Hand-over note: foundry robot, visit of this week

The customer is a specialist maker of die-casting automation who sells through dealers. He wants a floor-mounted six-axis robot arm that takes hot castings out of a die-casting machine, turns them over for the trim press and sprays the dies. He expects to sell 300 a year as a middle-priced machine. Cost matters, but a stopped casting cell costs his clients more.

**What it must do**
- Carry 50 kg, with its centre up to 200 mm in front of the tool flange and 150 mm off its axis.
- Reach 2,100 mm from the base's axis to the wrist centre, all round the base.
- Roll the forearm and turn the flange 300° each way, and bend the wrist 110° each way.
- Move at 110°/s or more in the three main axes and 220°/s in the wrist.
- Repeat within ±0.1 mm.

**Where it stands**
- Die spray, oil mist and metal dust: IP67 at the wrist, IP54 elsewhere.
- The front 400 mm of the forearm goes between open dies, so it may be 250 mm wide at most.
- The base has 650 × 1,050 mm on a riser with four M20 threads on a 460 mm square. The riser carries 600 kg of robot.

**What it connects to**
- Tools to ISO 9409-1-100-6-M8.
- A separate cabinet with the drives, on three-phase 400 V. Nobody may be able to swap the power and signal plugs.
- Twelve signals and two 6 mm air lines for the gripper, brought out near the elbow.

**Service**
Dealers have hand tools and no measuring equipment. They must be able to change worn cables without opening a gearbox, and to find every axis's zero again. If a main axis runs into its end of travel at full speed and load, only small parts that they can change may suffer.

---

## What 50 kg asks of each axis

The load's centre lies up to √(375² + 150²) = 404 mm from the wrist centre, with the flange 175 mm out. With the arm stretched level it is 860 + 1,035 + 375 = 2,270 mm from the shoulder. Links are estimated at 113 kg (lower arm), 53 (elbow), 35 (forearm) and 11 (wrist).

| Axis | Holding torque needed | Motor × ratio × 0.8 | Reducer | Usable |
|---|---|---|---|---|
| 1 turret | none; it only accelerates | 28 × 122.5: 2,744 N m | 1,960 | 1,960 |
| 2 shoulder | 1,113 load + about 1,650 arm | 28 × 151: 3,382 | 3,724 | 3,380 |
| 3 elbow | about 1,100 | 12 × 145: 1,392 | 1,225 | 1,225 |
| 4 roll | about 220 | 3.18 × 100: 254 | 490 | 254 |
| 5 bend | about 210 | 3.18 × 89.6: 228 | 268 | 225 |
| 6 flange | 491 N × 0.15 m = 74 | 3.18 × 60.4: 154 | 150 | 150 |

Axis 1 holds an estimated 2.6 kJ at 160°/s, so its inertia is 2 × 2,600 / 2.79² = 670 kg m². A peak of 4,900 N m brings it to speed in 0.4 s.

## A one-sided arm without a balancer

A spring or gas balancer would relieve axis 2 only, and that axis has about 600 N m to spare. I leave it out.

The lower arm could be a fork. Motor 3 lies on the elbow's axis and its box ends 210 mm to one side, so a second leg would have to pass outside that and make the arm over 500 mm wide. One leg is enough, because every reducer has its own main bearings. The leg is a hollow box, 206 × 95 mm at the upper hand hole with 8 mm walls, or about 230 cm³ of section modulus. Axis 2's peak gives 8,400 N m / 230 cm³ = 37 MPa.

Base, turret and lower arm are ductile iron. From the elbow outward I use aluminium: each kilogram at the wrist centre costs axis 2 9.81 × 1.9 = 19 N m.

## Gear play goes ahead of the reducers

Axes 1 and 4 need hollow centres for cables, so their motors stand beside the axis and drive through spur gears. The mesh on axis 1 has 0.08 mm of play at a radius of 105 mm. Ahead of the ratio of 35 this is 0.08 / 105 / 35 × 2,284 = 0.05 mm at the flange; behind it, it would be 1.7 mm. Motors 2 and 3 sit on their axes and carry the reducers' input gears.

## Wrist motors across the forearm

Motors 5 and 6 could sit behind the elbow and drive through nested tubes. That makes a slim wrist, but takes long hollow shafts with bearings and seals. Laid across the forearm, both motors fit a width of 219 mm over lid and belt cover, inside the 250 allowed. They add 7.2 kg × 9.81 × 0.8 m = 57 N m to axis 3.

Two toothed belts run in a dry room on one side. One drives reducer 5. The other drives a cross shaft through its hollow centre, and mitre gears turn the drive toward reducer 6. The cross shaft has a bearing on each side of its pulley. Motor 6 must follow when the wrist bends, which the controller corrects.

## A full circle, and still a stop

Axis 1 must turn ±180°. The turret's dog is 38 mm wide at a radius of about 195 mm, so against a fixed stop it would lose 11° plus the stop's own width. Instead the dog swings a lever aside, which meets a buffer just past 180°.

Axes 1 to 3 end on blocks of pure aluminium that crush and are then changed. Axis 2 brings an estimated 1.7 kJ. Its 44 × 30 block, less two screw holes, crushes at about 1,155 mm² × 120 MPa = 139 kN and stops the arm in 12 of its 28 mm. The screw heads lie below the crushed part.

Axis 3's lower stop acts about 70° below its zero. From 76° on, the belt cover would meet the turret unless roll were held within ±15°. The block can crush by 12 mm before its screw heads are reached. At a lever of 158 mm this is 12 / 158 = 4.4°, so the arm ends at 74.4° and roll stays free.

## Cables through the middle

A loop outside the base would hang in spray and castings. Nine leads go up through axis 1 in a nylon-lined sleeve of 63.8 mm bore, with about 1.4 m free down to their clamps in the base. A slit rubber gland closes the way above. The harness for axes 3 to 6 runs up the arm's outer face in one 30 mm jacket. Its clamps, gland and elbow are split or open, so it comes off as a finished loom. In the forearm the wrist leads form a coil of over four turns, which takes ±360° of roll.

Power and signal connectors at the base are keyed on opposite hands. On the arm, power plugs are D-shaped and signal plugs round. A 16-pole socket and two air outlets sit on the motor 4 box.

## Pieces and processes at 300 a year

This volume pays for patterns and simple moulds, not for casting dies or press tools.

| Pieces | Material | Process | What it asks of the shape |
|---|---|---|---|
| Base, turret, lower arm | ductile iron | sand cast, milled | draft, core openings, stock on fits |
| Elbow housing, forearm, tilt housing | A356 | cast in printed sand cores, milled | few set-ups |
| Hood, motor boxes, bottom cover, bracket | DC01, 2 and 3 mm | laser, bent but for the flat cover; boxes and hood welded | bend radius of one thickness |
| Connector plate, gland ring, outlet lid, hand-hole covers | S235, 5 mm | laser, most tapped | flat |
| Belt cover, motor lid | 5052, 4 mm | laser, countersunk | screws 75 mm apart at most |
| Spur gears | 16MnCr5 | hobbed, case-hardened | ground bores and flanks |
| Sleeves, cross shaft, roll and tool flanges | C45 | turned | hardened seal tracks on sleeves and shaft |
| Stop lever and pivot | 42CrMo4 | milled; turned | tempered bar |
| Crush blocks | 1050 | milled | plain blocks |
| Motor plates, bearing bridge, retainer | 6061 | milled; turned | bearing seats in one chucking |
| Gaskets; gland plug and clamp inserts | NBR | laser; moulded | straight holes |
| Sleeve liners | PA6 | sawn tube | none |
| Battery board | FR4 | etched | none |

Bought: servo motors with brakes and absolute encoders, cycloidal reducers, belts, pulleys, mitre gears, bearings, seals, connectors and the drain plug under the base.

## Building it, and opening it again

1. Turret upside down: seal, reducer 1, cable sleeve, then the base with its stop. Close the bottom cover and set it on its feet.
2. Harness up the sleeve, gland, motor 1, reducer 2, motor 2, lower arm.
3. Elbow on the bench with axes 3 and 4, then onto the arm.
4. Wrist on the bench, into the forearm; belts, belt cover; forearm over the coiled leads; their plugs, motor lid.
5. Plugs, grease, boxes, connector plate and hood.

Each joint has a reamed 6 mm hole on either side. A two-pin gauge that drops into both gives the zero. The holes lie 27 to 72 mm apart, and at axis 3 one is 18.5 mm deeper than the other, so one pin slides in a slot along the gauge and also in its own length.

## Check against the brief

| Target | Verdict |
|---|---|
| 50 kg at 200 / 150 mm | met on holding torque; axis 5 is at about 93 % of its rating. The load takes 491 × 0.404 = 198 of its 225 N m, and the wrist's 11 kg would add only 11 × 9.81 × 0.175 = 19 if all of it lay at the flange |
| Reach 2,100 mm | met: 200 + 860 + √(1,035² + 170²) = 2,109 |
| All round the base | met: ±180° |
| Roll, flange and bend | met: ±360°, ±360° and ±125° |
| Speeds | met: 130°/s at the slowest main axis, 250 in the wrist. Motor 2 then turns at 130 × 151 / 6 = 3,272 of 3,500 rpm, motor 4 at 250 × 100 / 6 = 4,167 of 5,000 |
| ±0.1 mm | to be tested; estimate ±0.08 |
| IP67 / IP54 | to be tested. An open 4 mm drain under the base would let in a 1 mm wire, which IP54 rules out, so the bottom cover has a drain plug with a filter, rated IP54. Its head is 3 mm high and stays 2.8 mm above the riser |
| Forearm 250 mm | met: 219 |
| Base 650 × 1,050 mm | met: 568 × 942 |
| Riser: M20 on 460 mm, 600 kg | met: 527 kg specified; a sum of the pieces gives 548, to be weighed |
| Tool flange | met: six M8 and an 8 mm pin hole on a 100 mm circle, 63 mm recess |
| 400 V cabinet, keyed plugs | met: 400 V motors; opposite-hand inserts at the base, D-shaped against round plugs on the arm |
| Signals and air | met with two hoses and 12 + 2 = 14 wires, as a supply and a common return would take two of only twelve. The user sockets at the base and on the motor 4 box have 16 poles. Wires of 0.14 mm² are 1.0 mm thick over their insulation; 14 of them fill a circle of 4.33 mm, and with a 0.8 mm sheath the lead has 4.33 + 2 × 0.8 = 5.9 mm. Jacket and gland have room for 6 |
| Cable change | met, as the leads run in sleeves sealed off from the grease; wrist leads need the forearm off at its 12 collar screws |
| Zero without measuring equipment | met once the two-pin gauge is made, which isn't in the model yet; each dealer is given one |
| Overrun | missed at axis 1: the pin of its stop lever comes close to yield, and the walls behind its buffers have too little in hand, below. On axes 2 and 3 the cast lugs and seats are to be worked out at the blocks' highest crushing force, then tested |
| Middle price | not costed; the parts list must be priced before release |

Weak spots, of which I accept all but the second and the last:
- Axis 3 goes only 68° down from its zero, which costs some reach down beside the base: the wrist centre stays about 546 mm from the shoulder's axis, where 80° would let it come to 370 mm.
- The walls behind axis 1's buffers should hold about 310 kN against an estimated 293. That is too little where a break lets the loaded arm run on: the walls must be cast thicker and the lever's pin made of a stronger steel, both worked out to the margin usual for such parts.
- The wrist axes have no mechanical stops.
- One grease plug of axis 2 lies under the shoulder box.
- Thick places in the turret, lower arm and forearm are fed through thinner ones. The first castings must be cut open there, and chills or feeders added wherever they show shrinkage.

I have yet to put the stronger walls and pin of axis 1's stop, and the two-pin gauge, into the model below. They must be in before its release.

design.py (build123d, millimetres) builds the pieces and their assembly, and ends with product, the parts list, where each made piece names the folder of its shop programs. Its other words: bodies: what moves as one, the first standing still; joins: how the copies of a body hold; joints: a tree, each at 0 in the pose drawn; stops: copies that meet at the end of a range; couples: gears, screws, belts and cables; followers: pushed along until they touch; cables: drawn only; order: each copy with the way it comes from, and how far; show: about six seconds of the product at work; stands: false if it is held, hung or bolted down; mounted: what a wall, door or bench holds; pushed: stays until it is moved on; yearly: how many are made in a year; spec: the ratings, loads, sizes and flows of such a product; drives: what moves each axis; tools: tool points with their payload; tolerances: datums, sizes and fits that matter, by piece. Part 1 of 5:

FILE: design.py
"""Six-axis foundry robot: 50 kg payload, 2110 mm reach, 527 kg. It faces -x, and its motor boxes stand toward -y."""
import math
from collections import defaultdict, namedtuple
from functools import cache

from build123d import *


# ---- Axes. Each link is drawn in the zero pose (lower arm upright, forearm level) about its own joint.
SHOULDER_X, SHOULDER_Z = -200, 540
ARM_LENGTH = 860
ELBOW_RISE = 170
FOREARM_LENGTH = 1035
FLANGE_REACH = 175
LEAN, RAISE, BEND = 39, -1, -33
DRAFT = math.tan(math.radians(1.2))

# ---- Base
FOOT, FOOT_R, FOOT_TOP, FOOT_RELIEF, FOOT_PAD = 560, 45, 33, 5, 128
DOME = [(247, FOOT_TOP, 10), (236, 72, 160), (196, 126, 160), (168, 149)]
DOME_TOP, DOME_LAND, DOME_ROOF = 152, 256, 128
DOME_ROOM = [(232, -10), (232, 31), (222, 66, 140), (185, 116, 60), (166, DOME_ROOF, 12)]
DUCT_FLOOR = 18
DUCT_HALF, DUCT_TOP = 110, 180
REAR_X, REAR_HALF, REAR_TOP = 268, 146, 200
SEAM_X, SEAM_SLANT, SEAM_GAP = 408, 12, 1  # the hood's seam at its foot, its lean and its width
SPIGOT_END = 423  # the face under the hood that takes the connector plate
HOOD_END = 662
OUTLET_HALF, OUTLET_Y, OUTLET_TOP, OUTLET_Z = 102, 277, 134, 86
OUTLET_WALL, OUTLET_RIM = 12, 18  # the outlet is cored down to the foot plate, behind a rim that takes the lid's screws
CHEEK_HALF, CHEEK_RIB, CHEEK_TOP = 22, 15, 236  # a cheek of axis 1's stop is a wall with two ribs behind it
CHEEK_WALL, CHEEK_CREST, CHEEK_TOE = 18, 26, 51  # from its seat to the wall's back, and to the ribs' ends at the top and at the foot
CHEEK_STOCK = 3  # cast on its seat, and left as a ledge under the buffer
ZERO_1_X = -198  # the face of the finger under the turret's dog, and of its mate on the base

# ---- Stops, 1 to 3 degrees past the ranges. Each ends on a block of pure aluminium that is crushed by an overrun, and is then changed.
# At full speed with 50 kg at reach, axis 1 brings 2.6 kJ, axis 2 brings 1.7 and axis 3 brings 0.7; each block takes that in half its height or less.
Block = namedtuple("Block", "length width height screws")
STOP_BLOCK, ELBOW_BLOCK, BLOCK_R = Block(44, 30, 28, [(0, -7.5), (0, 7.5)]), Block(34, 24, 20, [(-9, 0), (9, 0)]), 3
BLOCK_FLOOR = 3  # under the screws' heads, which so lie below all that is crushed
# The turret's dog swings a lever aside from either side, so axis 1 turns 180 degrees each way before the lever meets a buffer
LEVER_X, LEVER_Z, LEVER_REACH, LEVER_EYE, LEVER_TAPER, LEVER_SWING = 343, 204, 166, 33, 8, 16.5
LEVER_NOSE_T, LEVER_EYE_T, LEVER_STEP, LEVER_STEP_R = 44, 28, 42, 5
LEVER_BUSH, PIVOT_SHANK, PIVOT_HEAD = (35, 39, 26, 47, 2), (32, 48), (44, 4)  # bore, outside, length, flange, wall; diameter and length
BUFFER, BUFFER_ARM, BUFFER_THREAD = Block(42, 34, 30, [(0, 0)]), 59, 14

# ---- Turret
BAND_R, BAND_Z = 186, 250
TABLE_R, TABLE_Z, TABLE_TOP = 245, 300, 318
DRUM_R, DRUM_BORE, DRUM_WALL_Y, DRUM_FACE_Y = 180, 169, 65, 100
RIM_Y, RIM_SLANT, RIM_BLEND = 2, 16, 22  # the drum's rim crosses axis 2 here, leans out toward the bottom, and runs out into the table
RIB_Y = 96
RIB = [(-120, 310), (224, 310), (222, 365, 40), (170, 452, 60), (120, 488, 40), (-120, 488)]
RIB_WINDOW = [(20, 335, 15), (165, 335, 15), (150, 395, 20), (94, 444, 20), (20, 444, 15)]
DOG_R, DOG_HALF, DOG_Z = 216, 19, 228
# z, front x at the rim, front x at the back, rear x
PEDESTAL = [(TABLE_Z, -196, -246, -30), (322, -212, -270, -52), (360, -240, -290, -72), (400, -290, -316, -70), (450, -335, -345, -55)]
STOP_TURN, STOP_R, STOP_Y, STOP_REACH = 137, 220, 81, 245  # the arm's lean at its forward stop; the middles of both blocks; the end of the forward one's seat
STOP_BRACE = [(-58, 184, 6), (-42, 144)]  # the back of that seat deepens into the pedestal, and ends clear of its pocket
MOTOR_1_TURN, MOTOR_1_Z, MOTOR_2_Y = -60, 337, 52
GEAR_ROOM_1, SHAFT_WAY_2 = 248, 106

# ---- Lower arm: z, half width, inner y, outer y
ARM_ROWS = [(-10, 166, 122, 246), (60, 166, 122, 266), (140, 148, 134, 280), (220, 124, 162, 285), (310, 110, 174, 285), (460, 105, 174, 280),
            (620, 103, 173, 268), (760, 101, 171, 248), (ARM_LENGTH - 5, 98, 166, 228)]
ARM_PARTING, ARM_WALL, ARM_EDGE = 195, 8, 14
HUB_R, HUB_Y, HUB_BACK = 180, 103, 252
HEAD_R, HEAD_Y, HEAD_BACK = 109, 128, 234
HUB_WEB, HEAD_WEB = 238, 170  # y of the sunk faces that take the screws
HAND_HOLES = [(370, 288), (610, 277)]  # z, and the y of the pad
LUG_2 = (-28, 16, 196, 243, 67)  # x, x, z, z, and the y of its tip
LUG_2_ROOT = (-44, 34, 174, 260)  # it flares out into the hub
LUG_3_Y, LUG_3_TOP, LUG_3_FOOT = 84, (712, 722), [(-50, 656, 5), (43, 678, 5)]
LUG_3_SEATS, CHIN_SLANT = [(-57, 690.2), (43, 705)], 47  # x, z of its two blocks; the front one lies as the elbow's chin does when they meet, 70 degrees down
MARK_2, MARK_2_R = Rot(0, -20, 0), 190  # the zero lugs of axis 2, on the drum and on the hub
LUG_PADS = [[(100, 130), (152, 130), (181, 220), (190, 280), (172, 330), (100, 330)], [(100, 610), (172, 610), (190, 660), (190, 770), (100, 770)]]  # y, z: the wall is thicker behind both lugs

# ---- Elbow housing
ELBOW_R, ELBOW_Y, ELBOW_FACE_Y, MOTOR_3_Y = 128, 48, 125, 41
BARREL_R, BARREL_FRONT, BARREL_BACK = 120, -240, -150
MARK_4_R = 132  # the zero lugs of axis 4, on the barrel and on the collar
WEB_Y = 80
WEB = [(-200, 60), (-60, -20), (86, 40), (86, 88, 20), (-44, 214, 30), (-170, 255), (-200, 255)]
# x, y, y, underside
CHIN = [(-236, -72, 98, 36), (-205, -52, 102, 27), (-172, -24, 108, 17), (-146, 10, 114, 0), (-124, 47, 119, -26), (-106, 54, 121, -58)]
STOP_3_TURN, STOP_3 = 187, [(64, -100), (64, -172, 3), (140, -140), (140, -50)]  # the rear stop of axis 3, as it lies on the arm's block; it is braced on the barrel
MOTOR_4_TURN = -14  # below the level of axis 4
BARREL_WALL_X, GEAR_ROOM_4, GEAR_FLOOR_4 = -153, 156, -168

# ---- Forearm
COLLAR_R, COLLAR_BACK, COLLAR_FRONT = 105, -267, -305
TUBE = [(84, COLLAR_FRONT - 7), (82, -350), (66, -540, 600), (63, -660)]  # r, x
TUBE_WALL = 8
# x, inner y, outer y, half height, corner radius
SLAB_ROWS = [(-1035, 78, 152, 71, 5), (-915, 76, 152, 71, 5), (-875, 50, 152, 71, 5), (-825, 8, 152, 71, 5), (-765, -34, 152, 71, 5),
             (-705, -36, 150, 70, 6), (-640, -34, 112, 62, 16), (-570, -32, 78, 55, 27), (-500, -28, 50, 40, 30)]
SLAB_R, SLAB_IN, SLAB_OUT = 74, 74, 140
BELT_FLOOR, BELT_HALF, BELT_END, WINDOW_HALF = 88, 59, -710, 43  # the belt room, and the window that passes the motors
LID_Y, LID_HALF = -69, 58
LID_X = (-920, -874, -641, -593)  # the six-sided motor housing: tip, shoulder, shoulder, tip

# ---- Tilt housing
TILT_R, TILT_BACK, TILT_FLOOR, TILT_RECESS = 74, 48, 16, 65
TILT_RIM_Y, TILT_RIM_SLANT = -17, 15
NOSE_R, NOSE_X, BULGE_R, BULGE_END = 61, -140, 35, 31
FLARE = [(-122, -60, 60, 60, 58), (-85, -57, 56, 62, 52), (-50, -40, 47, 66, 36), (-18, -18, 44, 69, 20)]  # x, y, y, half height, corner radius

# ---- Sheet-steel boxes
SHEET, THICK_SHEET, TAB = 2, 3, 22
BOX_FRONT, BOX_SIDE, BOX_TOP, BOX_FOOT = -328, -235, 641, 342
BOX_CHIN, BOX_SILL, BOX_STEP = (-280, 451), 403, -110  # the front's chamfer (x at its foot, z at its top), the floor under motor 2, its step
BOX_CORNER, BOX_REAR, BOX_BACK = (84, -164), 212, (-70, 24)  # the slanted corner's x and y, the rear's x, the back's two y
BOX_3 = (-117, 69, -72, 70, -210)  # x, x, z, z, y of its end
BOX_4_TOP, BOX_4_FOOT, BOX_4_END, BOX_4_BACK = 206, 96, -198, ELBOW_Y - 1
BOX_4_REAR, BOX_4_CORNER, BOX_4_LIP = 62, (-12, -145), 133
ALU_SHEET, GASKET, GASKET_GAP = 4, 1.5, 1.2

# ---- Fastener standards: ISO 261 pitch, ISO 273 clearance, ISO 4762 head
PITCH = {3: 0.5, 4: 0.7, 5: 0.8, 6: 1, 8: 1.25, 10: 1.5, 12: 1.75, 16: 2}
CLEARANCE = {3: 3.4, 4: 4.5, 5: 5.5, 6: 6.6, 8: 9, 10: 11, 12: 13.5, 16: 17.5, 20: 22}
HEAD = {3: 5.5, 4: 7, 5: 8.5, 6: 10, 8: 13, 10: 16, 12: 18, 16: 24}
KEY = {15: (5, 5, 3), 19: (6, 6, 3.5), 24: (8, 7, 4), 35: (10, 8, 5), 42: (5, 5, 3)}  # DIN 6885 by shaft: width, height, depth in the shaft; the hollow 42 has the key that its wall allows
KEY_PLAY, DRILL_POINT = 0.3, 140
CLINCH_NUT = {5: (6.4, 8.7, 2), 6: (8.7, 11, 4)}  # shank, body, its height
END_WASHER = {6: (6.6, 22, 2), 12: (13.5, 44, 4)}  # ISO 7094: bore, outside, thickness

# ---- Plugs. A power socket is D-shaped and a signal socket is round with a keyway, so neither takes the other's plug.
Plug = namedtuple("Plug", "name size power")
ENCODER_PLUG, WRIST_POWER, WRIST_SIGNAL = Plug("Encoder plug", 14, False), Plug("Wrist power plug", 20, True), Plug("Wrist signal plug", 18, False)

# ---- Leads and their clamps. Each bundle lists its leads' diameters, and where they lie from its middle.
HARNESS_D, BUNDLE_R = 30, 7.2
HARNESS_LEADS = [(16, (-7, 0)), (12, (8.5, 0)), (6, (3.3, 9.2)), (6, (-3.2, -11.5)), (6, (4, -9.5))]  # power, encoders, user signals, two hoses
MOTOR_LEADS = [(12, (6.7, 0)), (7, (0, 8.6)), (12, (-6.7, 0)), (7, (0, -8.6))]  # power and encoder of motor 1, then of motor 2
WRIST_LEADS = [(7, -72), (6, 72), (7, -144), (6, 144), (4, 0)]  # those of motors 5 and 6, and the earth wire; they lie at these angles on a circle
HARNESS_CLAMP, MOTOR_CLAMP, WRIST_CLAMP, CLAMP_WIDTH, SQUEEZE = 36, 30, 25, 20, 0.75  # a rubber insert is so much larger than its saddle, all round
HARNESS_SPOT, MOTOR_SPOT = (-8, 14), (10, -11)  # where the two bundles pass sleeve 1
GLAND_BORE, GLAND_D, GLAND_DEEP, GLAND_PLUG = 68, 78, 13, (80, 15)  # the turret's bore over that sleeve, its seat, and the rubber plug before it is squeezed

# ---- Servo motors with brake and absolute encoder; the flange's face is z = 0 and the shaft points to +z
# shoulder: (diameter, z) of the step that a hub is drawn against. centre: (size, depth) of the DIN 332 thread in the shaft's end.
Motor = namedtuple("Motor", "name sold grams square corner circle screw flange pilot pilot_h shaft shaft_l key_l stator brake encoder plug seal shoulder centre")
LARGE = Motor("Large motor", "AC servo motor 400 V 4.4 kW 28 N m, up to 3500 rpm, 180 flange, oil seal, 24 V brake of 44 N m, thermal protector, multi-turn absolute encoder",
              26000, 180, 230, 200, 12, 18, 114.3, 3, 35, 65, 50, 165, 55, 45, Plug("Large motor plug", 28, True), (120, 3), (42, 5), (12, 28))
MEDIUM = Motor("Medium motor", "AC servo motor 400 V 2.5 kW 12 N m, up to 4000 rpm, 130 flange, oil seal, 24 V brake of 20 N m, thermal protector, multi-turn absolute encoder",
               12500, 130, 165, 145, 8, 12, 110, 5, 24, 55, 40, 145, 45, 40, Plug("Medium motor plug", 22, True), (116, 2), (30, 7), (8, 19))
SMALL = Motor("Small motor", "AC servo motor 400 V 1 kW 3.18 N m, up to 5000 rpm, 80 flange, oil seal, 24 V brake of 6 N m, thermal protector, multi-turn absolute encoder",
              3600, 80, 104, 90, 5, 8, 70, 3, 19, 35, 25, 92, 32, 26, Plug("Small motor plug", 14, True), (73, 1.5), (25, 5), (6, 16))

# ---- Cycloidal reducers; the case's seat is z = 0 and the output points to +z. The rims of cases 1, 4, 5 and 6 lie outside
# flange, pilot, nose, body, spigot: (diameter, z of its end). head: (diameter, z of its start, z of its end). bolts, out_bolts: (spots, screw size, counterbore or thread depth).
# bore: the output's inside and drive: the input's section, as (r, z). races: the main bearings' z, section: their bore, outside and width.
Reducer = namedtuple("Reducer", "name sold grams ratio flange pilot nose body head spigot bolts out_bolts dowel bore drive races section seal")


# ==== Sketch helpers
def polar(r, degrees):
    return r * math.cos(math.radians(degrees)), r * math.sin(math.radians(degrees))


def ring(across, count, first=0):
    return [polar(across / 2, first + 360 * k / count) for k in range(count)]


def grid(half_u, half_v):
    return [(half_u, half_v), (-half_u, half_v), (-half_u, -half_v), (half_u, -half_v)]


def flipped(spots):
    """The same spots, seen from the other face."""
    return [(u, -v) for u, v in spots]


def rect(u0, u1, v0, v1, r=0):
    return [(u0, v0, r), (u1, v0, r), (u1, v1, r), (u0, v1, r)]


def level(z):
    """Sketch plane in x, y."""
    return Plane.XY.offset(z)


def side(y):
    """Sketch plane in x, z; it faces -y."""
    return Plane.XZ.offset(-y)


def end(x):
    """Sketch plane in y, z; it faces +x."""
    return Plane.YZ.offset(x)


def facing(origin, way, x_dir=None):
    """A place on a face, with z pointing out of the metal."""
    return Plane(origin, x_dir or ((0, 1, 0) if abs(way[0]) > 0.9 else (1, 0, 0)), way).location


def outline(plane, corners):
    """A closed sketch through corners (u, v) or (u, v, radius)."""
    points, runs, edges = [Vector(c[0], c[1]) for c in corners], [], []
    for k, (corner, point) in enumerate(zip(corners, points)):
        back, on = (points[k - 1] - point).normalized(), (points[(k + 1) % len(points)] - point).normalized()
        r, half = corner[2] if len(corner) > 2 else 0, math.radians(back.get_angle(on)) / 2
        runs.append((point + back * (r / math.tan(half)), point + (back + on).normalized() * (r / math.sin(half) - r), point + on * (r / math.tan(half))) if r else (point,))
    for run, following in zip(runs, runs[1:] + runs[:1]):
        if len(run) > 1:
            edges.append(Edge.make_three_point_arc(*run))
        if (following[0] - run[-1]).length > 1e-6:
            edges.append(Edge.make_line(run[-1], following[0]))
    face = Face(Wire(edges))
    return plane * (face if face.normal_at().Z > 0 else -face)


def disc(plane, d, at=(0, 0)):
    return plane * Pos(*at) * Face(Wire.make_circle(d / 2))


def drafted(plane, u0, u1, v0, v1, r, height):
    """Foot and top sketches of a rounded block that narrows by the draft."""
    less = abs(height) * DRAFT
    return [outline(plane, rect(u0, u1, v0, v1, r)), outline(plane.offset(height), rect(u0 + less, u1 - less, v0 + less, v1 - less, r))]


def evenly(rows, count):
    """Rows at even steps, on curves through the given rows that never overshoot them."""
    rates = [[(v - u) / (b[0] - a[0]) for u, v in zip(a, b)] for a, b in zip(rows, rows[1:])]
    slopes = [rates[0], *([2 * p * q / (p + q) if p * q > 0 else 0 for p, q in zip(a, b)] for a, b in zip(rates, rates[1:])), rates[-1]]
    out = []
    for i in range(count):
        s = rows[0][0] + (rows[-1][0] - rows[0][0]) * i / (count - 1)
        k = min(sum(row[0] <= s for row in rows[1:]), len(rows) - 2)
        h = rows[k + 1][0] - rows[k][0]
        t = (s - rows[k][0]) / h
        out.append([(1 + 2 * t) * (1 - t) ** 2 * a + t * (1 - t) ** 2 * h * p + t * t * (3 - 2 * t) * b + t * t * (t - 1) * h * q
                    for a, b, p, q in zip(rows[k], rows[k + 1], slopes[k], slopes[k + 1])])
    return out


FLIP = Rot(180, 0, 0)
SHOULDER = Pos(SHOULDER_X, 0, SHOULDER_Z)
ARM_TOP = Pos(0, 0, ARM_LENGTH)
ROLL_AXIS = Pos(0, 0, ELBOW_RISE)
WRIST = Pos(-FOREARM_LENGTH, 0, 0)
ARM = SHOULDER * Rot(0, LEAN, 0)
ELBOW = ARM * ARM_TOP * Rot(0, RAISE, 0)
FORE = ELBOW * ROLL_AXIS
TILT = FORE * WRIST * Rot(0, BEND, 0)
SEAM = Pos(SEAM_X, 0, FOOT_RELIEF) * Rot(0, -SEAM_SLANT, 0)  # x points out of the base's slanted rear face, z up along it
STOP_LUG = SHOULDER * Rot(0, -STOP_TURN, 0) * Pos(LUG_2[0] - STOP_BLOCK.height, 0, 0)  # z runs out along the forward stop's face


REDUCER_1 = Reducer("Reducer 1", "hollow cycloidal reducer size 200C, ratio 35, 1960 N m, with main bearings and lip seal", 52000, 35,
                    (346, 92), (260, -8), (346, 92), (250, -4), (250, 70, 98), (130, 104), (ring(316, 12, 15), 12, 50), (ring(200, 9), 16, 28), ((-100, 0), 12),
                    [(70.1, -4), (70.1, 30), (74.1, 30), (74.1, 50), (42, 50), (42, 98), (47.6, 98), (47.6, 103.2), (48.4, 104)],
                    [(74, 30.2), (70, 30.2), (70, -24), (52, -24), (52, -34), (45, -34), (45, 49.8), (74, 49.8)], (6, 46), (230, 270, 20), 274)
REDUCER_2 = Reducer("Reducer 2", "cycloidal reducer size 380N, ratio 151, 3724 N m, with main bearings and lip seal", 42000, 151,
                    (295, 30), (252, -17), (252, 106), (222, -16), (222, 88, 114), (90, 120), (ring(274, 16, 11.25), 12, 0), (ring(180, 12, 15), 16, 28), ((62, 0), 12),
                    [(26.2, -16), (26.2, 41), (16.2, 41), (16.2, 98), (4, 98), (4, 120)],
                    [(6.75, 22), (17.5, 22), (17.5, -43), (26, -43), (26, 40), (16, 40), (16, 84), (6.75, 84)], (-4, 66), (206, 238, 16), 242)
REDUCER_3 = Reducer("Reducer 3", "cycloidal reducer size 125N, ratio 145, 1225 N m, with main bearings and lip seal", 14000, 145,
                    (221, 20), (186, -19), (182, 54), (156, -18), (156, 40, 61), (60, 67), (ring(203, 12, 15), 10, 0), (ring(128, 12, 15), 12, 22), ((44, 0), 10),
                    [(20.2, -18), (20.2, 29), (12.2, 29), (12.2, 52), (4, 52), (4, 67)],
                    [(4.5, 17), (12, 17), (12, -37), (20, -37), (20, 28), (12, 28), (12, 42), (4.5, 42)], (-8, 25), (144, 168, 12), 174)
REDUCER_4 = Reducer("Reducer 4", "hollow cycloidal reducer size 50C, ratio 32.5, 490 N m, with main bearings and lip seal", 13500, 32.5,
                    (222, 22), (182, -41), (222, 22), (160, -40), (160, 8, 24), (70, 29), (ring(202, 12, 15), 8, 9), (ring(130, 9), 10, 20), ((-65, 0), 8),
                    [(38.1, -40), (38.1, -22), (41.1, -22), (41.1, -10), (21.5, -10), (21.5, 24), (25.1, 24), (25.1, 28.2), (25.9, 29)],
                    [(41, -21.8), (38, -21.8), (38, -50), (26, -50), (26, -58), (23, -58), (23, -10.2), (41, -10.2)], (-32, -6), (148, 172, 12), 178)
REDUCER_5 = Reducer("Reducer 5", "hollow cycloidal reducer size 140, ratio 57, 268 N m, with crossed-roller main bearing 80x120x16, input bearing, and lip seals at input and output", 4600, 57,
                    (142, 24), (88, -19), (136, 35), (80, 2), (112, 25, 42), (112, 42), (ring(104, 12, 15), 6, -8), ([polar(48, 36 * k) for k in range(-3, 4)], 8, 14), (polar(48, 144), 6),
                    [(22.6, 2), (22.6, 8), (25.1, 8), (25.1, 24), (13, 24), (13, 28), (16.01, 28), (16.01, 41.2), (16.81, 42)],
                    [(11.5, 23.8), (25, 23.8), (25, 8.2), (22.5, 8.2), (22.5, -20), (21, -20), (21, -37), (15, -37), (15, -30), (11.5, -30)], (9,), (80, 120, 16), 128)
INPUT_BEARING_5, INPUT_SEAL_5 = (45, 68, 12), (45, 62, 8)  # they close the back of reducer 5, which lies in the dry belt room
REDUCER_6 = Reducer("Reducer 6", "cycloidal reducer size 120, ratio 47, 150 N m, with main bearings and lip seal", 3300, 47,
                    (124, 16), (96, -39), (124, 16), (76, -34), (92, 4, 18), (40, 22), (ring(112, 8, 22.5), 5, 5.5), (ring(78, 8, 22.5), 6, 12), ((39, 0), 5),
                    [(12.6, -34), (12.6, 0), (2.5, 0), (2.5, 22)], [(0, -1), (12.5, -1), (12.5, -89), (10, -89), (10, -103), (7.5, -103), (7.5, -124), (0, -124)], (-30, -8), (68, 84, 8), 101)
# Grease goes in at one side of each reducer and out at the other. The ports in the units themselves: at the rim of case 4, and in the middle of output 6.
CASE_4_PORT, OUTPUT_6_PORT, PORT_THREAD = facing((REDUCER_4.flange[0] / 2 - 1, 0, 9), (1, 0, 0)), Pos(0, 0, REDUCER_6.spigot[1]), 10
GREASE_WAY_1, GREASE_WAY_5 = (0, 119), (0, 48)  # through outputs 1 and 5 to their main bearings
SEAT_1 = facing((0, 0, BAND_Z), (0, 0, -1))  # in the turret's frame, which is the base's
SEAT_2 = facing((0, DRUM_FACE_Y, 0), (0, 1, 0))  # in the arm's frame
SEAT_3 = facing((0, 85, 0), (0, 1, 0))  # in the elbow's
SEAT_4 = facing((BARREL_FRONT, 0, 0), (-1, 0, 0))  # in the forearm's
SEAT_5 = facing((0, SLAB_IN, 0), (0, -1, 0))  # in the tilt housing's
SEAT_6 = facing((NOSE_X, 0, 0), (-1, 0, 0))

# ---- Spur stages of axes 1 and 4, belts of axes 5 and 6 (5 mm round tooth, 15 wide), mitre gears
Gear = namedtuple("Gear", "module teeth width bore hub hub_l")
GEAR_1, PINION_1 = Gear(2.5, 84, 22, 104, 0, 0), Gear(2.5, 24, 26, LARGE.shaft, 53, 35)
GEAR_4, PINION_4 = Gear(1.5, 80, 16, 52, 0, 0), Gear(1.5, 26, 18, SMALL.shaft, 34, 18)
GEAR_BOLTS = {GEAR_1: (ring(122, 6), 8, 142, 9), GEAR_4: (ring(64, 6), 5, 78, 5.5)}  # spots, screw size, the recess for the heads, its depth
WASHER_RECESS = {PINION_4: (26, 5)}  # diameter and depth: it brings the end washer to 1 mm from the end of the motor's shaft, on which it is drawn down
BACKLASH, SLIP, WIDE_SLIP, LEAD = 0.04, 0.02, 0.04, 0.8  # on each gear's teeth; play of a pilot to 100 across, and of a wider one; lead-in chamfer
DOWEL_LAND, DOWEL_FLANK = 0.2, 30  # a diamond dowel bears on two lands of this share of its diameter, and its flanks fall away at this angle
DOWEL_TIGHT = 0.02  # the p6 shank of a wrist's dowel, over its H7 hole
BELT_PITCH, BELT_WIDTH, PULLEY_WIDTH, PULLEY_FLANGE = 5, 15, 17, 1
Belt = namedtuple("Belt", "teeth wheel motor y")
BELT_5, BELT_6 = Belt(148, 44, 28, 102.5), Belt(110, 36, 28, 121.5)
MITRE_MODULE, MITRE_TEETH, MITRE_BORE, MITRE_BACK = 2, 20, 15, 37
CROSS_SHAFT = (16, 46, 113, SLAB_OUT)  # y of its ends and shoulders
CROSS_SHAFT_D, CROSS_SEAL_Y = 20, SLAB_IN - REDUCER_5.drive[6][1]
CROSS_KEYS, CROSS_KEY_L = (26.5, 122), 16  # the middles of its keys; both belts' wheels and both mitre gears have keys of this length
SLEEVE_1 = (80, 68, 95, 6, 170)  # outside, bore, collar, its height, length
SLEEVE_4 = (40, 32, 50, 5, 113)
LINERS, LINER_WALL, LINER_PLAY = {SLEEVE_1: (-20, 172), SLEEVE_4: (-11, 113)}, 2, 0.2  # z of the ends of each sleeve's nylon liner
SLEEVE_RING = {SLEEVE_1: (92, 2), SLEEVE_4: (48, 1.5)}  # bore and cord of the O-ring in the collar
GLAND_DEPTH, SPIGOT_CORD = 0.8, 3  # an O-ring between two faces is squeezed to this share of its cord
ROLL_FLANGE_D, ROLL_FLANGE_T, ROLL_BORE, COLLAR_BOLTS = 200, 14, 34, ring(184, 12, 15)
MOTOR_PLATE, MOTOR_PLATE_R, PLATE_SLOTS = (82, 114, 6), 11, grid(27, 50)
# Tool flange: ISO 9409-1-100-6-M8
TOOL_D, TOOL_T, TOOL_RECESS, TOOL_HOLES, TOOL_PIN = 125, 17, (63, 6), ring(100, 6, 30), (50, 0)
TOOL_DEPTH = 10  # the tool's threads and its pin hole are blind, since the reducer's seal lies behind them


def centres(wheel, pinion):
    return wheel.module * (wheel.teeth + pinion.teeth) / 2


def pitch_r(teeth):
    return teeth * BELT_PITCH / (2 * math.pi)


def belt_centres(belt):
    r1, r2 = pitch_r(belt.wheel), pitch_r(belt.motor)
    free = belt.teeth * BELT_PITCH - math.pi * (r1 + r2)
    return (free + math.sqrt(free ** 2 - 8 * (r1 - r2) ** 2)) / 4


def output(seat, reducer):
    """The driven link's face, where it lies on the reducer's output."""
    return seat * Pos(0, 0, reducer.head[2]) * FLIP


def motor_screws(motor):
    return ring(motor.circle, 4, 45)


# Each motor's flange, in the frame of the link that carries it; its leads leave toward its x.
MOTOR_1 = Rot(0, 0, MOTOR_1_TURN) * facing((centres(GEAR_1, PINION_1), 0, MOTOR_1_Z), (0, 0, -1), (-1, 0, 0))
MOTOR_2 = SHOULDER * facing((0, MOTOR_2_Y, 0), (0, 1, 0))
MOTOR_3 = facing((0, MOTOR_3_Y, 0), (0, 1, 0), (-1, 0, 0))
MOTOR_4 = ROLL_AXIS * facing((BARREL_BACK, *polar(centres(GEAR_4, PINION_4), 180 - MOTOR_4_TURN)), (-1, 0, 0))
MOTOR_5 = WRIST * facing((belt_centres(BELT_5), BELT_FLOOR, 0), (0, 1, 0))
MOTOR_6 = WRIST * facing((belt_centres(BELT_6), BELT_FLOOR, 0), (0, 1, 0))


# ==== Machined features. Each stands on a place whose z points out of the metal.
Holes = namedtuple("Holes", "name at spots d depth kind through sink pitch", defaults=("drill", False, None, 0))
Seat = namedtuple("Seat", "name at d depth fit lead", defaults=(False, 0))
Groove = namedtuple("Groove", "name at bore cord width", defaults=(2, 3))  # for an O-ring


def tapped(name, at, spots, size, depth, through=False, pitch=None):
    return Holes(name, at, spots, size, depth, "tap", through, None, pitch or PITCH[size])


def clear(name, at, spots, size, depth, sink=None):
    return Holes(name, at, spots, CLEARANCE[size], depth, "drill", True, sink)


def reamed(name, at, spots, d, depth, through=False):
    return Holes(name, at, spots, d, depth, "ream", through)


def pilot_drill(holes):
    """Diameter, and depth at that diameter, of the drill that makes these holes or goes before their tap or reamer."""
    d = {"tap": round(holes.d - holes.pitch + 0.01, 1), "ream": holes.d - 0.2}.get(holes.kind, holes.d)
    return d, holes.depth + (0 if holes.through else {"tap": math.ceil(2.5 * holes.pitch), "ream": 0.5}.get(holes.kind, 0))


def cutter(feature):
    """The room that one hole, seat or groove takes, along -z from the origin."""
    if isinstance(feature, Groove):
        return Solid.revolve(outline(Plane.XZ, rect(feature.bore / 2, feature.bore / 2 + feature.width, -GLAND_DEPTH * feature.cord, 1)), 360, Axis.Z)
    r = feature.d / 2
    if isinstance(feature, Seat):
        steps = [(r + feature.lead, 0), (r, -feature.lead), (r, -feature.depth)] if feature.lead else [(r, 0), (r, -feature.depth)]
        tip = -feature.depth
    else:
        (drill, deep), sink = pilot_drill(feature), feature.sink
        steps = [(sink[0] / 2, 0), (sink[0] / 2, -sink[1]), (r, -sink[1])] if sink else [(r, 0)]
        steps += [(r, -feature.depth)] + [(drill / 2, -feature.depth), (drill / 2, -deep)] * (deep > feature.depth)
        tip = -deep - (0 if feature.through else drill / 2 / math.tan(math.radians(DRILL_POINT / 2)))
    return Solid.revolve(outline(Plane.XZ, [(0, 1), (steps[0][0], 1), *steps, (0, tip)]), 360, Axis.Z)


def machine(*features):
    """Takes holes and seats out of the part that is being built."""
    for feature in features:
        room = cutter(feature)
        add([room.moved(feature.at * Pos(*spot)) for spot in getattr(feature, "spots", [(0, 0)])], mode=Mode.SUBTRACT)


def core_out(stock, *seats):
    """Takes out of a casting what a core leaves open of these seats."""
    for seat in seats:
        extrude(disc(Plane(seat.at).offset(2 * stock), seat.d - 2 * stock), -seat.depth - stock, mode=Mode.SUBTRACT)


def pilot_seat(name, at, d, depth):
    return Seat(name, at, d + (SLIP if d <= 100 else WIDE_SLIP), depth, True, LEAD)


def output_seat(at, reducer, gap=0.2, through=0):
    """Pilot and dowel hole in the link that a reducer drives; the spigot ends a gap short of the pilot's floor."""
    ((u, v), pin), (d, z) = reducer.dowel, reducer.spigot
    return [pilot_seat("output pilot", at, d, z - reducer.head[2] + gap), reamed("dowel hole", at, [(u, -v)], pin, through or pin + 1, bool(through))]


def motor_seat(at, motor, depth, thread):
    """The threads are blind, so that no grease passes the motor's O-ring."""
    return [pilot_seat("motor pilot", at * FLIP, motor.pilot, depth), tapped("motor screws", at * FLIP, motor_screws(motor), motor.screw, thread)]


def ring_room(bore, cord):
    """Diameter and depth of a counterbore for an O-ring."""
    return bore + 2 * cord, GLAND_DEPTH * cord


def plug_hole(at, depth):
    return tapped("grease port", at, [(0, 0)], 10, depth, True, 1)


def zero_hole(at):
    """Each axis has one on either side of its joint, drilled in a jig from the link's pilot and dowel hole. A two-pin gauge drops into both in the zero pose."""
    return reamed("zero hole", at, [(0, 0)], 6, 8)


def blind_port(at):
    """A short thread for the plug, from which a narrow way goes on."""
    return tapped("grease port", at, [(0, 0)], 10, PORT_THREAD, pitch=1)


# ==== Base. Each casting takes the stock that the foundry leaves on its machined faces.
def slanted(z, behind=0):
    """The x of the base's rear seam at height z, or of a face that far behind it."""
    return SEAM_X - (z - FOOT_RELIEF) * math.tan(math.radians(SEAM_SLANT)) + behind / math.cos(math.radians(SEAM_SLANT))


REAR_FACE = facing((SPIGOT_END, 0, 104), (1, 0, 0))
# The hood clears the spigot's cast flanks, and is screwed to four pads, whose cones lead it on. The upper two are milled; at the lower two the hood's free sides spring
SPIGOT_PLAY, HOOD_PLAY, HOOD_PAD, HOOD_PAD_STOCK = 2, 0.2, 12, 2.5
SPIGOT_HALF, SPIGOT_HIGH, REAR_WINDOW = REAR_HALF - SHEET - SPIGOT_PLAY, 91, (124, 73)
REAR_SCREWS = grid(133, 81) + grid(45, 81) + [(133, 0), (-133, 0)]
HOOD_SCREWS = [SEAM * facing((12, way * (REAR_HALF - SHEET - HOOD_PLAY), z), (0, way, 0)) for z in (34, 150) for way in (-1, 1)]
OUTLET_FACE, OUTLET_PAD, OUTLET_WINDOW, OUTLET_SCREWS = facing((0, OUTLET_Y, OUTLET_Z), (0, 1, 0)), (97, 44), (78, 32), grid(88, 35) + [(0, 38), (0, -38)]
BOTTOM_SEAT, BOTTOM_D, BOTTOM_SCREWS = Pos(0, 0, 9) * FLIP, 508, ring(488, 12)  # the cover under the dome
DRAIN = (10, 16, 3)  # the filter plug in its middle, for condensed water: shank, head, and the head's height
FLOOR_BOLTS, FLOOR_PINS, FLOOR_JACKS = grid(230, 230), grid(245, 190), grid(190, 245)  # each bolt has a pin hole on one side and a thread for a levelling screw on the other
BASE_LAND, BASE_PORT = output(SEAT_1, REDUCER_1), facing((0, -150, 139), (0, -1, 0))
WAY_RING, MOUTH_RING = (7, 1.5), (50, 2)  # O-rings round the grease ways and the tilt housing's gear room
PIVOT, PIVOT_BOSS_Z, STOP_BEAM = Pos(LEVER_X, 0, LEVER_Z - LEVER_BUSH[4]), 152, (324, 172)  # the roof hangs down round the pin, and under the cheeks as far as this x and z
BUFFER_SEATS = [Pos(LEVER_X, 0, CHEEK_TOP - BUFFER.width / 2) * Rot(0, 0, way * (LEVER_TAPER - LEVER_SWING)) * facing((-BUFFER_ARM, way * (LEVER_EYE + BUFFER.height), 0), (0, -way, 0), (-way, 0, 0))
                for way in (1, -1)]  # y points down
BASE_CUTS = {
    "top": [*output_seat(BASE_LAND, REDUCER_1), Seat("cable way", BASE_LAND, SLEEVE_1[1] + 4, 26),
            clear("carrier screws", BASE_LAND, REDUCER_1.out_bolts[0], 16, DOME_TOP - DOME_ROOF),
            Holes("grease way", BASE_LAND, flipped([GREASE_WAY_1]), 6, 15, sink=ring_room(*WAY_RING)),
            clear("floor bolts", Pos(0, 0, FOOT_TOP), FLOOR_BOLTS, 20, FOOT_TOP, (40, 2)), reamed("floor pins", Pos(0, 0, FOOT_TOP), FLOOR_PINS, 12, FOOT_TOP, True),
            tapped("levelling screws", Pos(0, 0, FOOT_TOP), FLOOR_JACKS, 12, FOOT_TOP, True), Seat("pivot's seat", PIVOT, PIVOT_SHANK[0], PIVOT.position.Z - PIVOT_BOSS_Z + 1, True, 0.5)],
    "bottom": [Holes("spot faces", Pos(0, 0, DOME_ROOF) * FLIP, REDUCER_1.out_bolts[0], 26, 2, "flat", True),
               Seat("cover recess", FLIP, BOTTOM_D + 2, BOTTOM_SEAT.position.Z), tapped("cover screws", BOTTOM_SEAT, BOTTOM_SCREWS[1:], 5, 9),
               tapped("cover screw under the duct", BOTTOM_SEAT, BOTTOM_SCREWS[:1], 5, DUCT_FLOOR - BOTTOM_SEAT.position.Z, True)],
    "outlet": [tapped("lid screws", OUTLET_FACE, OUTLET_SCREWS, 5, 12)],
    "rear": [tapped("plate screws", REAR_FACE, REAR_SCREWS, 6, 13)],
    "jig": [*[tapped("hood screw", at, [(0, 0)], 5, 11) for at in HOOD_SCREWS], *[clear("buffer screw", at * Pos(0, 0, -CHEEK_WALL) * FLIP, BUFFER.screws, 6, CHEEK_WALL) for at in BUFFER_SEATS],
            tapped("grease port", BASE_PORT, [(0, 0)], 10, 11, pitch=1), Holes("grease way", BASE_PORT, [(0, 0)], 6, 31), zero_hole(facing((ZERO_1_X, 0, 143), (-1, 0, 0)))],
}


def cheek(stock):
    """It stands behind z = 0, and a ledge under the buffer keeps that from turning."""
    top, ledge, foot, gap = -BUFFER.width / 2, BUFFER.width / 2, REAR_TOP - CHEEK_TOP + BUFFER.width / 2, CHEEK_HALF - CHEEK_RIB
    lean = (CHEEK_TOP - REAR_TOP) * DRAFT
    with BuildPart() as part:
        loft([outline(side(top), rect(-CHEEK_HALF, CHEEK_HALF, -CHEEK_CREST, CHEEK_STOCK)), outline(side(-foot), rect(-CHEEK_HALF - lean, CHEEK_HALF + lean, -CHEEK_TOE, CHEEK_STOCK + lean))])
        loft([outline(side(y), rect(-half, half, -CHEEK_TOE - 1, -CHEEK_WALL)) for y, half in ((top, gap + lean), (-foot, gap))], mode=Mode.SUBTRACT)
        if not stock:
            extrude(outline(side(ledge), rect(-2 * CHEEK_HALF, 2 * CHEEK_HALF, 0, 2 * CHEEK_STOCK)), BUFFER.width, mode=Mode.SUBTRACT)
    return part.part


@cache
def base_body(stock=0):
    half, rise = FOOT / 2, (REAR_TOP - FOOT_RELIEF) * DRAFT
    with BuildPart() as base:
        loft(drafted(level(FOOT_RELIEF), -half, half, -half, half, FOOT_R, FOOT_TOP - FOOT_RELIEF))
        fillet(base.edges().group_by(Axis.Z)[-1], 3)
        for turn in range(4):  # a pad under each corner
            loft([outline(level(z).rotated((0, 0, 90 * turn)), [(a, a, 20), (b, a, 4), (b, b, FOOT_R), (a, b, 4)])
                  for z in (FOOT_RELIEF, -stock) for less in [(FOOT_RELIEF - z) * 2 * DRAFT] for a, b in [(half - FOOT_PAD + less, half - 0.5 - less)]])
        revolve(outline(Plane.XZ, [(0, FOOT_TOP - 1), (half - 20, FOOT_TOP - 1), (half - 20, FOOT_TOP), *DOME, (DOME_LAND / 2 + 1, DOME[-1][1]), (DOME_LAND / 2, DOME_TOP), *[(DOME_LAND / 2 - 0.5, DOME_TOP + stock)] * bool(stock), (0, DOME_TOP + stock)]), Axis.Z)
        loft(drafted(level(FOOT_TOP), -OUTLET_HALF, OUTLET_HALF, 150, OUTLET_Y - 2, 6, OUTLET_TOP - FOOT_TOP))  # side cable outlet
        extrude(outline(Plane(OUTLET_FACE).offset(-8), rect(-OUTLET_PAD[0], OUTLET_PAD[0], -OUTLET_PAD[1], OUTLET_PAD[1], 6)), 8 + stock)
        loft([outline(level(FOOT_TOP - 4), rect(120, REAR_X + 10, -DUCT_HALF - 3, DUCT_HALF + 3)),
              outline(Plane((0, 0, DUCT_TOP - 75), (1, 0, 0.28), (-0.28, 0, 1)), rect(132, REAR_X + 20, -DUCT_HALF, DUCT_HALF))])  # duct, rising to the rear
        fillet(base.edges(Select.NEW), 8)
        loft([outline(level(z), [(x, -y, 6), (slanted(z), -y), (slanted(z), y), (x, y, 6)])
              for z, x, y in ((FOOT_RELIEF, REAR_X - 2, REAR_HALF + rise), (REAR_TOP, REAR_X + 2, REAR_HALF))])  # connector box
        fillet(base.edges(Select.NEW), 8)
        extrude(outline(Plane(REAR_FACE).offset(stock), rect(-SPIGOT_HALF, SPIGOT_HALF, -SPIGOT_HIGH, SPIGOT_HIGH)), slanted(REAR_TOP) - SPIGOT_END - stock)  # spigot of the hood
        for at, more in zip(HOOD_SCREWS, [0, 0] + [stock and HOOD_PAD_STOCK] * 2):
            loft([disc(Plane(at).offset(z), HOOD_PAD - min(3 * z, 0)) for z in sorted({-SPIGOT_PLAY, 0, more})], ruled=True)
        for at in BUFFER_SEATS:
            add(cheek(stock).moved(at))
        loft([disc(Plane(PIVOT).offset(z), PIVOT_HEAD[0] - 2 * z * DRAFT) for z in (REAR_TOP - PIVOT.position.Z, stock)])
        loft(drafted(level(110), ZERO_1_X, -150, -15, 15, 4, DOME_TOP - 110))  # zero lug of axis 1
        fillet(base.edges(Select.NEW), 3)
        loft(drafted(level(DOME_TOP), -21, 21, -240, -149.7, 10, -26), mode=Mode.SUBTRACT)  # notch at the grease outlet
    return base.part


@cache
def base_room():
    """What the core leaves hollow: dome, duct, connector box and side outlet"""
    with BuildPart() as room:
        revolve(outline(Plane.XZ, [(0, -10), *DOME_ROOM, (0, DOME_ROOF)]), Axis.Z)
        extrude(outline(level(112), rect(-33, 33, -230, -136, 12)), 20, mode=Mode.SUBTRACT)
        extrude(outline(side(DUCT_HALF - 12), [(130, DUCT_FLOOR), (300, DUCT_FLOOR), (300, 172), (130, 124)]), 2 * (DUCT_HALF - 12))
        extrude(outline(side(REAR_HALF - 12), [(REAR_X + 14, DUCT_FLOOR, 6), (slanted(DUCT_FLOOR, -6), DUCT_FLOOR, 6), (slanted(REAR_TOP - 12, -6), REAR_TOP - 12, 6),
                                               (STOP_BEAM[0] + 8, REAR_TOP - 12, 6), (*STOP_BEAM, 6), (REAR_X + 14, STOP_BEAM[1])]), 2 * (REAR_HALF - 12))
        extrude(outline(Plane(REAR_FACE).offset(-70), rect(-REAR_WINDOW[0], REAR_WINDOW[0], -REAR_WINDOW[1], REAR_WINDOW[1], 12)), 80)
        extrude(disc(level(PIVOT_BOSS_Z), 2 * PIVOT_SHANK[0], (LEVER_X, 0)), REAR_TOP - PIVOT_BOSS_Z, mode=Mode.SUBTRACT)
        extrude(outline(Plane(OUTLET_FACE).offset(-150), rect(-OUTLET_WINDOW[0], OUTLET_WINDOW[0], -OUTLET_WINDOW[1], OUTLET_WINDOW[1], 16)), 160)
        extrude(outline(side(OUTLET_Y - OUTLET_RIM), rect(OUTLET_WALL - OUTLET_HALF, OUTLET_HALF - OUTLET_WALL, FOOT_TOP, OUTLET_TOP - OUTLET_WALL, 6)), 130)
        fillet(room.faces().filter_by(Axis.Y).sort_by(Axis.Y)[-2].outer_wire().edges(), 3)
    return room.part


def base_casting(stock=0):
    with BuildPart() as base:
        add(base_body(stock))
        add(base_room(), mode=Mode.SUBTRACT)
    return base.part


def make_base():
    with BuildPart() as base:
        add(base_casting())
        machine(*sum(BASE_CUTS.values(), []))
    return base.part


# ==== Turret
TURRET_FACE = SHOULDER * SEAT_2
BOX_POST = facing((170, -8, BOX_FOOT), (0, 0, 1), (1, -1, 0))  # takes the foot of the shoulder box's back
CLAMP_POST = Pos(81, 160, 372)
BOX_FOOT_SCREWS, ROOF_SCREWS, SILL_SCREWS, CLAMP_SCREWS = [(-25, 0), (25, 0)], [(-50, 114), (22, 114)], [(-26, -149), (26, -149)], [(-26, 0), (26, 0)]
DRUM_WALL = SHOULDER * facing((0, DRUM_WALL_Y, 0), (0, -1, 0))
TURRET_STOPS = [STOP_LUG * facing((0, STOP_Y, STOP_R), (1, 0, 0), (0, 0, 1)), facing((SHOULDER_X + STOP_R, STOP_Y, RIB[-1][1]), (0, 0, 1))]
TURRET_PORTS = [Pos(104, 46, TABLE_TOP), DRUM_WALL * Pos(-102, 0)]  # every grease room has an inlet and an outlet
TURRET_EARTH = Pos(25, 190, TABLE_TOP) * Rot(0, 0, -90)
GLAND, GLAND_COLLAR, GLAND_SCREWS = Pos(0, 0, MOTOR_1_Z) * Rot(0, 0, MOTOR_1_TURN + 180), 110, ring(94, 3, -22)  # a stuffing box shuts the way down sleeve 1; its x points away from motor 1
TRANSPORT_SCREWS = [polar(226, turn) for turn in (5, 50, 125, 230, 255)]
SEAL_1, SEAL_4, CROSS_SEAL = (SLEEVE_1[0], 100, 10), (SLEEVE_4[0], 62, 7), (CROSS_SHAFT_D, 30, 7)  # DIN 3760

TURRET_CUTS = {
    "bottom": [pilot_seat("case pilot", SEAT_1, REDUCER_1.pilot[0], 9), tapped("case screws", SEAT_1, REDUCER_1.bolts[0], 12, 22),
               Seat("seal seat", Pos(0, 0, TABLE_Z) * FLIP, SEAL_1[1], SEAL_1[2] + 0.5, True, LEAD), Seat("sleeve way", Pos(0, 0, TABLE_Z) * FLIP, SLEEVE_1[0] + 4, TABLE_TOP - TABLE_Z + 1)],
    "top": [*motor_seat(MOTOR_1, LARGE, 4, 20), Seat("pinion pocket", MOTOR_1 * FLIP, 70, 78.5),
            Seat("plug's seat", GLAND, GLAND_D, GLAND_DEEP), Seat("cable way", GLAND, GLAND_BORE, MOTOR_1_Z - TABLE_TOP)],
    "reducer": [pilot_seat("case pilot", TURRET_FACE, REDUCER_2.pilot[0], 18), tapped("case screws", TURRET_FACE, REDUCER_2.bolts[0], 12, 23),
                Seat("shaft way", TURRET_FACE * Pos(0, 0, -18), LARGE.pilot + 2, 25)],
    "motor": motor_seat(MOTOR_2, LARGE, 6, 20),
    "jig": [tapped("box screws", BOX_POST, BOX_FOOT_SCREWS, 6, 13), tapped("roof and sill screws", DRUM_WALL, ROOF_SCREWS + SILL_SCREWS, 6, 10), tapped("clamp screws", CLAMP_POST, CLAMP_SCREWS, 5, 12),
            *[tapped("stop screws", at, STOP_BLOCK.screws, 5, 11) for at in TURRET_STOPS], *[plug_hole(at, TABLE_TOP - TABLE_Z) for at in TURRET_PORTS],
            zero_hole(facing((ZERO_1_X, 0, 172), (-1, 0, 0))), zero_hole(SHOULDER * MARK_2 * Pos(0, 83, MARK_2_R)), tapped("earth screw", TURRET_EARTH, [(0, 0)], 5, 11),
            tapped("gland screws", GLAND, GLAND_SCREWS, 5, 10), tapped("transport bracket screws", Pos(0, 0, TABLE_TOP), TRANSPORT_SCREWS, 8, 24, True)],
}


def flange_outline(plane, motor, more=0):
    """A motor's square flange with its corners cut."""
    a = motor.square / 2 + more
    b = (motor.corner / 2 + more) * math.sqrt(2) - a - motor.square / 36
    return outline(plane, [(a, -b), (a, b), (b, a), (-b, a), (-a, b), (-a, -b), (-b, -a), (b, -a)])


@cache
def turret_casting(stock=0):
    axis_2, land = Axis(SHOULDER.position, (0, 1, 0)), REDUCER_1.flange[0] / 2
    with BuildPart() as turret:
        extrude(SHOULDER * disc(side(DRUM_FACE_Y + stock), 2 * DRUM_R), 170)
        loft([outline(level(z), [(near, -85, 20), (rear, -85, 20), (rear, RIB_Y - 2, 10), (far, RIB_Y - 2, 30), (far, 10, 70)]) for z, near, far, rear in evenly(PEDESTAL, 7)])
        foot, crown = [(RIM_Y + (z - SHOULDER_Z) * math.tan(math.radians(RIM_SLANT)), z) for z in (TABLE_TOP, SHOULDER_Z + DRUM_R + 1)]
        extrude(outline(end(0), [(-TABLE_R, foot[1]), (*foot, RIM_BLEND), crown, (-TABLE_R, crown[1])]), SHOULDER_X - DRUM_R - 1, mode=Mode.SUBTRACT)
        extrude(outline(side(RIB_Y), RIB), RIB_Y - DRUM_WALL_Y - 1)
        extrude(outline(side(RIB_Y), RIB_WINDOW), RIB_Y - DRUM_WALL_Y - 1, mode=Mode.SUBTRACT)
        extrude(outline(side(RIB_Y + 1), [(-226, 320, 8), (-72, 320, 10), (-96, 372, 6), (-160, 356), (-232, 354, 8)]), 125, mode=Mode.SUBTRACT)  # lightening pocket
        revolve(SHOULDER * outline(Plane.XY, [(0, -120), (DRUM_BORE, -120), (DRUM_BORE, DRUM_WALL_Y, 5), (0, DRUM_WALL_Y)]), axis_2, mode=Mode.SUBTRACT)
        revolve(outline(Plane.XZ, [(0, BAND_Z - stock), *[(land, BAND_Z - stock), (land + 0.5, BAND_Z)] * bool(stock), (BAND_R - 1, BAND_Z), (BAND_R, TABLE_Z - 12, 10), (TABLE_R - 12, TABLE_Z - 1), (TABLE_R, TABLE_Z),
                                   (TABLE_R - 0.5, TABLE_TOP, 4), (0, TABLE_TOP)]), Axis.Z)
        revolve(outline(Plane.XZ, [(0, 240), (GEAR_ROOM_1 / 2 + 1.5, 240), (GEAR_ROOM_1 / 2, TABLE_Z, 3), (0, TABLE_Z)]), Axis.Z, mode=Mode.SUBTRACT)
        extrude(STOP_LUG * outline(side(99), [(0, 164), (0, STOP_REACH, 2), (-18, STOP_REACH, 6), *STOP_BRACE]), 40)  # forward stop of axis 2
        extrude(SHOULDER * MARK_2 * outline(side(RIB_Y), rect(-16, 16, 172, MARK_2_R, 3)), 26)
        fillet(turret.edges(Select.NEW), 3)
        loft(drafted(level(TABLE_Z), -DOG_R - 1, -174, -DOG_HALF - 1, DOG_HALF + 1, 4, DOG_Z - TABLE_Z))  # dog of axis 1, with its finger down the neck
        loft(drafted(level(DOG_Z + 3), ZERO_1_X - 0.5, -175.6, -15.5, 15.5, 3, -68))
        loft([disc(level(z), GLAND_COLLAR + 2 * (MOTOR_1_Z - z) * DRAFT) for z in (TABLE_TOP - 1, MOTOR_1_Z + stock)])
        loft([flange_outline(Plane(MOTOR_1).offset(z), LARGE, more) for z, more in ((MOTOR_1_Z - TABLE_TOP + 2, 1.5), (-stock, 1))])  # motor pads
        extrude(flange_outline(Plane(MOTOR_2).offset(15), LARGE, 1), -15 - stock)
        for post, half in ((BOX_POST, 38), (CLAMP_POST, 36)):
            loft(drafted(Plane(post).offset(TABLE_TOP - 2 - post.position.Z), -half, half, -13, 13, 5, post.position.Z - TABLE_TOP + 2))
            fillet(turret.edges(Select.NEW), 4)
        extrude(disc(Plane(MOTOR_2).offset(40), SHAFT_WAY_2), -50, mode=Mode.SUBTRACT)
        if stock:
            core_out(stock, TURRET_CUTS["reducer"][0])
            loft([disc(Plane(GLAND).offset(z), GLAND_D - 2 * stock + 2 * z * DRAFT) for z in (stock - GLAND_DEEP, stock)], mode=Mode.SUBTRACT)
    return turret.part


def make_turret():
    with BuildPart() as turret:
        add(turret_casting())
        machine(*sum(TURRET_CUTS.values(), []))
    return turret.part


# ==== Lower arm
HUB_FACE, HEAD_FACE = output(SEAT_2, REDUCER_2), ARM_TOP * output(SEAT_3, REDUCER_3)
HUB_SEAT, HEAD_SEAT = facing((0, HUB_WEB, 0), (0, 1, 0)), facing((0, HEAD_WEB, ARM_LENGTH), (0, 1, 0))
HAND_FACES, HAND_PAD, HAND_SCREWS = [facing((0, y, z), (0, 1, 0)) for z, y in HAND_HOLES], (54, 66), grid(43, 55)
ARM_EARTH = facing((-40, 289, 255), (0, 1, 0), (0, 0, 1))
LUG_LEAN = 2.5  # of the flanks of axis 3's stop lug
ARM_STOPS = [Pos(x, LUG_3_Y, z) * Rot(0, turn, 0) * Rot(0, 0, -LUG_LEAN) * facing((0, across / 2 + 1, 0), (1, 0, 0), along)
             for (x, z), turn, across, along in zip(LUG_3_SEATS, (180 + CHIN_SLANT, 0), (ELBOW_BLOCK.width, ELBOW_BLOCK.length), ((0, 0, 1), (0, 1, 0)))]
ARM_CUTS = {
    "inner": [*output_seat(HUB_FACE, REDUCER_2, GLAND_DEPTH * SPIGOT_CORD), *output_seat(HEAD_FACE, REDUCER_3, GLAND_DEPTH * SPIGOT_CORD)],
    "outer": [clear("shoulder screws", HUB_SEAT, REDUCER_2.out_bolts[0], 16, 24, (26, 2)), clear("elbow screws", HEAD_SEAT, REDUCER_3.out_bolts[0], 12, 24, (20, 2)),
              plug_hole(HUB_SEAT, 18), plug_hole(HEAD_SEAT, 18), *[tapped("cover screws", at, HAND_SCREWS, 6, 10) for at in HAND_FACES]],
    "jig": [*[tapped("stop screws", at, ELBOW_BLOCK.screws, 5, 11) for at in ARM_STOPS], tapped("earth screw", ARM_EARTH, [(0, 0)], 5, 13, True),
            zero_hole(MARK_2 * Pos(0, 118, MARK_2_R)), zero_hole(facing((HEAD_R + 0.5, 140, ARM_LENGTH), (1, 0, 0)))],
}


def arm_section(z, half, inner, outer, wall=0):
    """Across the lower arm; both flanks lean in from the parting."""
    half, inner, outer, r = half - wall, inner + wall, outer - wall, ARM_EDGE - wall * 2 / 3
    right = [(half - (ARM_PARTING - inner) * 2 * DRAFT, inner, r), (half, ARM_PARTING), (half - (outer - ARM_PARTING) * 2 * DRAFT, outer, r)]
    return outline(level(z), right + [(-c[0], *c[1:]) for c in right[::-1]])


def lug_3_section(y):
    ((front, middle), (rear, _)), slope = LUG_3_SEATS, math.tan(math.radians(CHIN_SLANT))
    corners = [(front - 15 * slope, middle - 15, 3), *LUG_3_FOOT, (rear, LUG_3_TOP[1], 4), (front + (LUG_3_TOP[0] - middle) * slope, LUG_3_TOP[0], 10)]
    more = (y - LUG_3_Y) * math.tan(math.radians(LUG_LEAN))
    return outline(side(y), [(*spot, r + more) for spot, (_, _, r) in zip(inset([c[:2] for c in corners], -more), corners)])


@cache
def arm_body(stock=0):
    axis_3 = Axis(ARM_TOP.position, (0, 1, 0))
    with BuildPart() as arm:
        loft([arm_section(*row) for row in evenly(ARM_ROWS, 21)])
        revolve(outline(Plane.XY, [(0, HUB_Y), (HUB_R - 2, HUB_Y, 3), (HUB_R, ARM_PARTING), (HUB_R - 8, HUB_BACK, 20), (0, HUB_BACK)]), Axis.Y)
        fillet(arm.edges(Select.NEW), 12)
        revolve(ARM_TOP * outline(Plane.XY, [(0, HEAD_Y), (HEAD_R, HEAD_Y, 3), (HEAD_R + 1.5, ARM_PARTING), (HEAD_R - 3, HEAD_BACK, 12), (0, HEAD_BACK)]), axis_3)
        (x0, x1, z0, z1, tip), more = LUG_2, (HUB_Y + 1 - LUG_2[4]) * DRAFT  # stop lug of axis 2
        loft([outline(side(tip), rect(x0, x1, z0, z1, 7)), outline(side(HUB_Y + 1), rect(x0 - more, x1 + more, z0 - more, z1 + more, 8)), outline(side(180), rect(*LUG_2_ROOT, 28))], ruled=True)
        loft([lug_3_section(y) for y in (LUG_3_Y, 180)])  # stop lug of axis 3
        fillet(arm.edges(Select.NEW), 5)
        loft([MARK_2 * outline(side(y), rect(-16 - more, 16 + more, 172, MARK_2_R + more, 3)) for y, more in ((HUB_Y + 3, -0.3), (170, 1.3))])
        loft([disc(Plane(ARM_EARTH).offset(z), d) for z, d in ((-8, 22), (0, 20))])
        for at in HAND_FACES:
            loft([outline(Plane(at).offset(z), rect(-HAND_PAD[0] + z / 20, HAND_PAD[0] - z / 20, -HAND_PAD[1] + z / 20, HAND_PAD[1] - z / 20, 12)) for z in (-20, stock)])
            fillet(arm.edges(Select.NEW), 3)
        for at, (reducer, seat, bore, sunk, web) in zip((Location(), ARM_TOP), ((REDUCER_2, HUB_FACE, 164, 132, HUB_WEB), (REDUCER_3, HEAD_FACE, 96, 80, HEAD_WEB))):
            land, y, axis = reducer.head[0] / 2 + 1, seat.position.Y, Axis(at.position, (0, 1, 0))  # a cup over each reducer, and a sunk face behind it
            revolve(at * outline(Plane.XY, [(0, 100), (bore + 1, 100), (bore - 2, y + 3, 5), (land + 1, y + 3), (land, y), *[(land - 0.5, y - stock)] * bool(stock), (0, y - stock)]), axis, mode=Mode.SUBTRACT)
            revolve(at * outline(Plane.XY, [(0, web), (sunk, web, 5), (sunk + 6, 290), (0, 290)]), axis, mode=Mode.SUBTRACT)
    return arm.part


@cache
def arm_room():
    """The hollow of the shank, with its two hand holes"""
    with BuildPart() as room:
        loft([arm_section(*row, ARM_WALL) for row in evenly(ARM_ROWS, 36) if 130 < row[0] < 760])
        extrude(disc(side(HUB_Y), 2 * HUB_R + ARM_WALL), HUB_Y - 300, mode=Mode.SUBTRACT)
        extrude([outline(end(0), pad) for pad in LUG_PADS], HUB_R, both=True, mode=Mode.SUBTRACT)
        for at in HAND_FACES:
            loft([outline(Plane(at).offset(z), rect(-34 - z / 30, 34 + z / 30, -46 - z / 30, 46 + z / 30, 28)) for z in (-40, 40)])
            extrude([disc(Plane(at), 20, spot) for spot in HAND_SCREWS], -22, mode=Mode.SUBTRACT)
    return room.part


def make_lower_arm():
    with BuildPart() as arm:
        add(arm_body())
        add(arm_room(), mode=Mode.SUBTRACT)
        machine(*sum(ARM_CUTS.values(), []))
    return arm.part


# ==== Elbow housing
BARREL_FACE, ELBOW_WALL = ROLL_AXIS * SEAT_4, facing((0, ELBOW_Y, 0), (0, -1, 0))
BARREL_WALL = facing((BARREL_WALL_X, 0, 0), (1, 0, 0))
HARNESS_SEAT, HARNESS_SCREWS = facing((-118, WEB_Y, 172), (0, 1, 0)), [(-26, 0), (26, 0)]  # the window in the web passes the harness with its plugs on
WRIST_SEAT, WRIST_HALF, WRIST_SCREWS = ROLL_AXIS * facing((-148, 0, 0), (1, 0, 0)), (29, 31), grid(24, 26)  # the connector that shuts sleeve 4
LEAD_SEAT, LEAD_BLOCK = ELBOW_WALL * Pos(-96, 83), (-18, 16, 17, 43)  # the clamp of motor 3's leads between both boxes: x, x, half height, depth
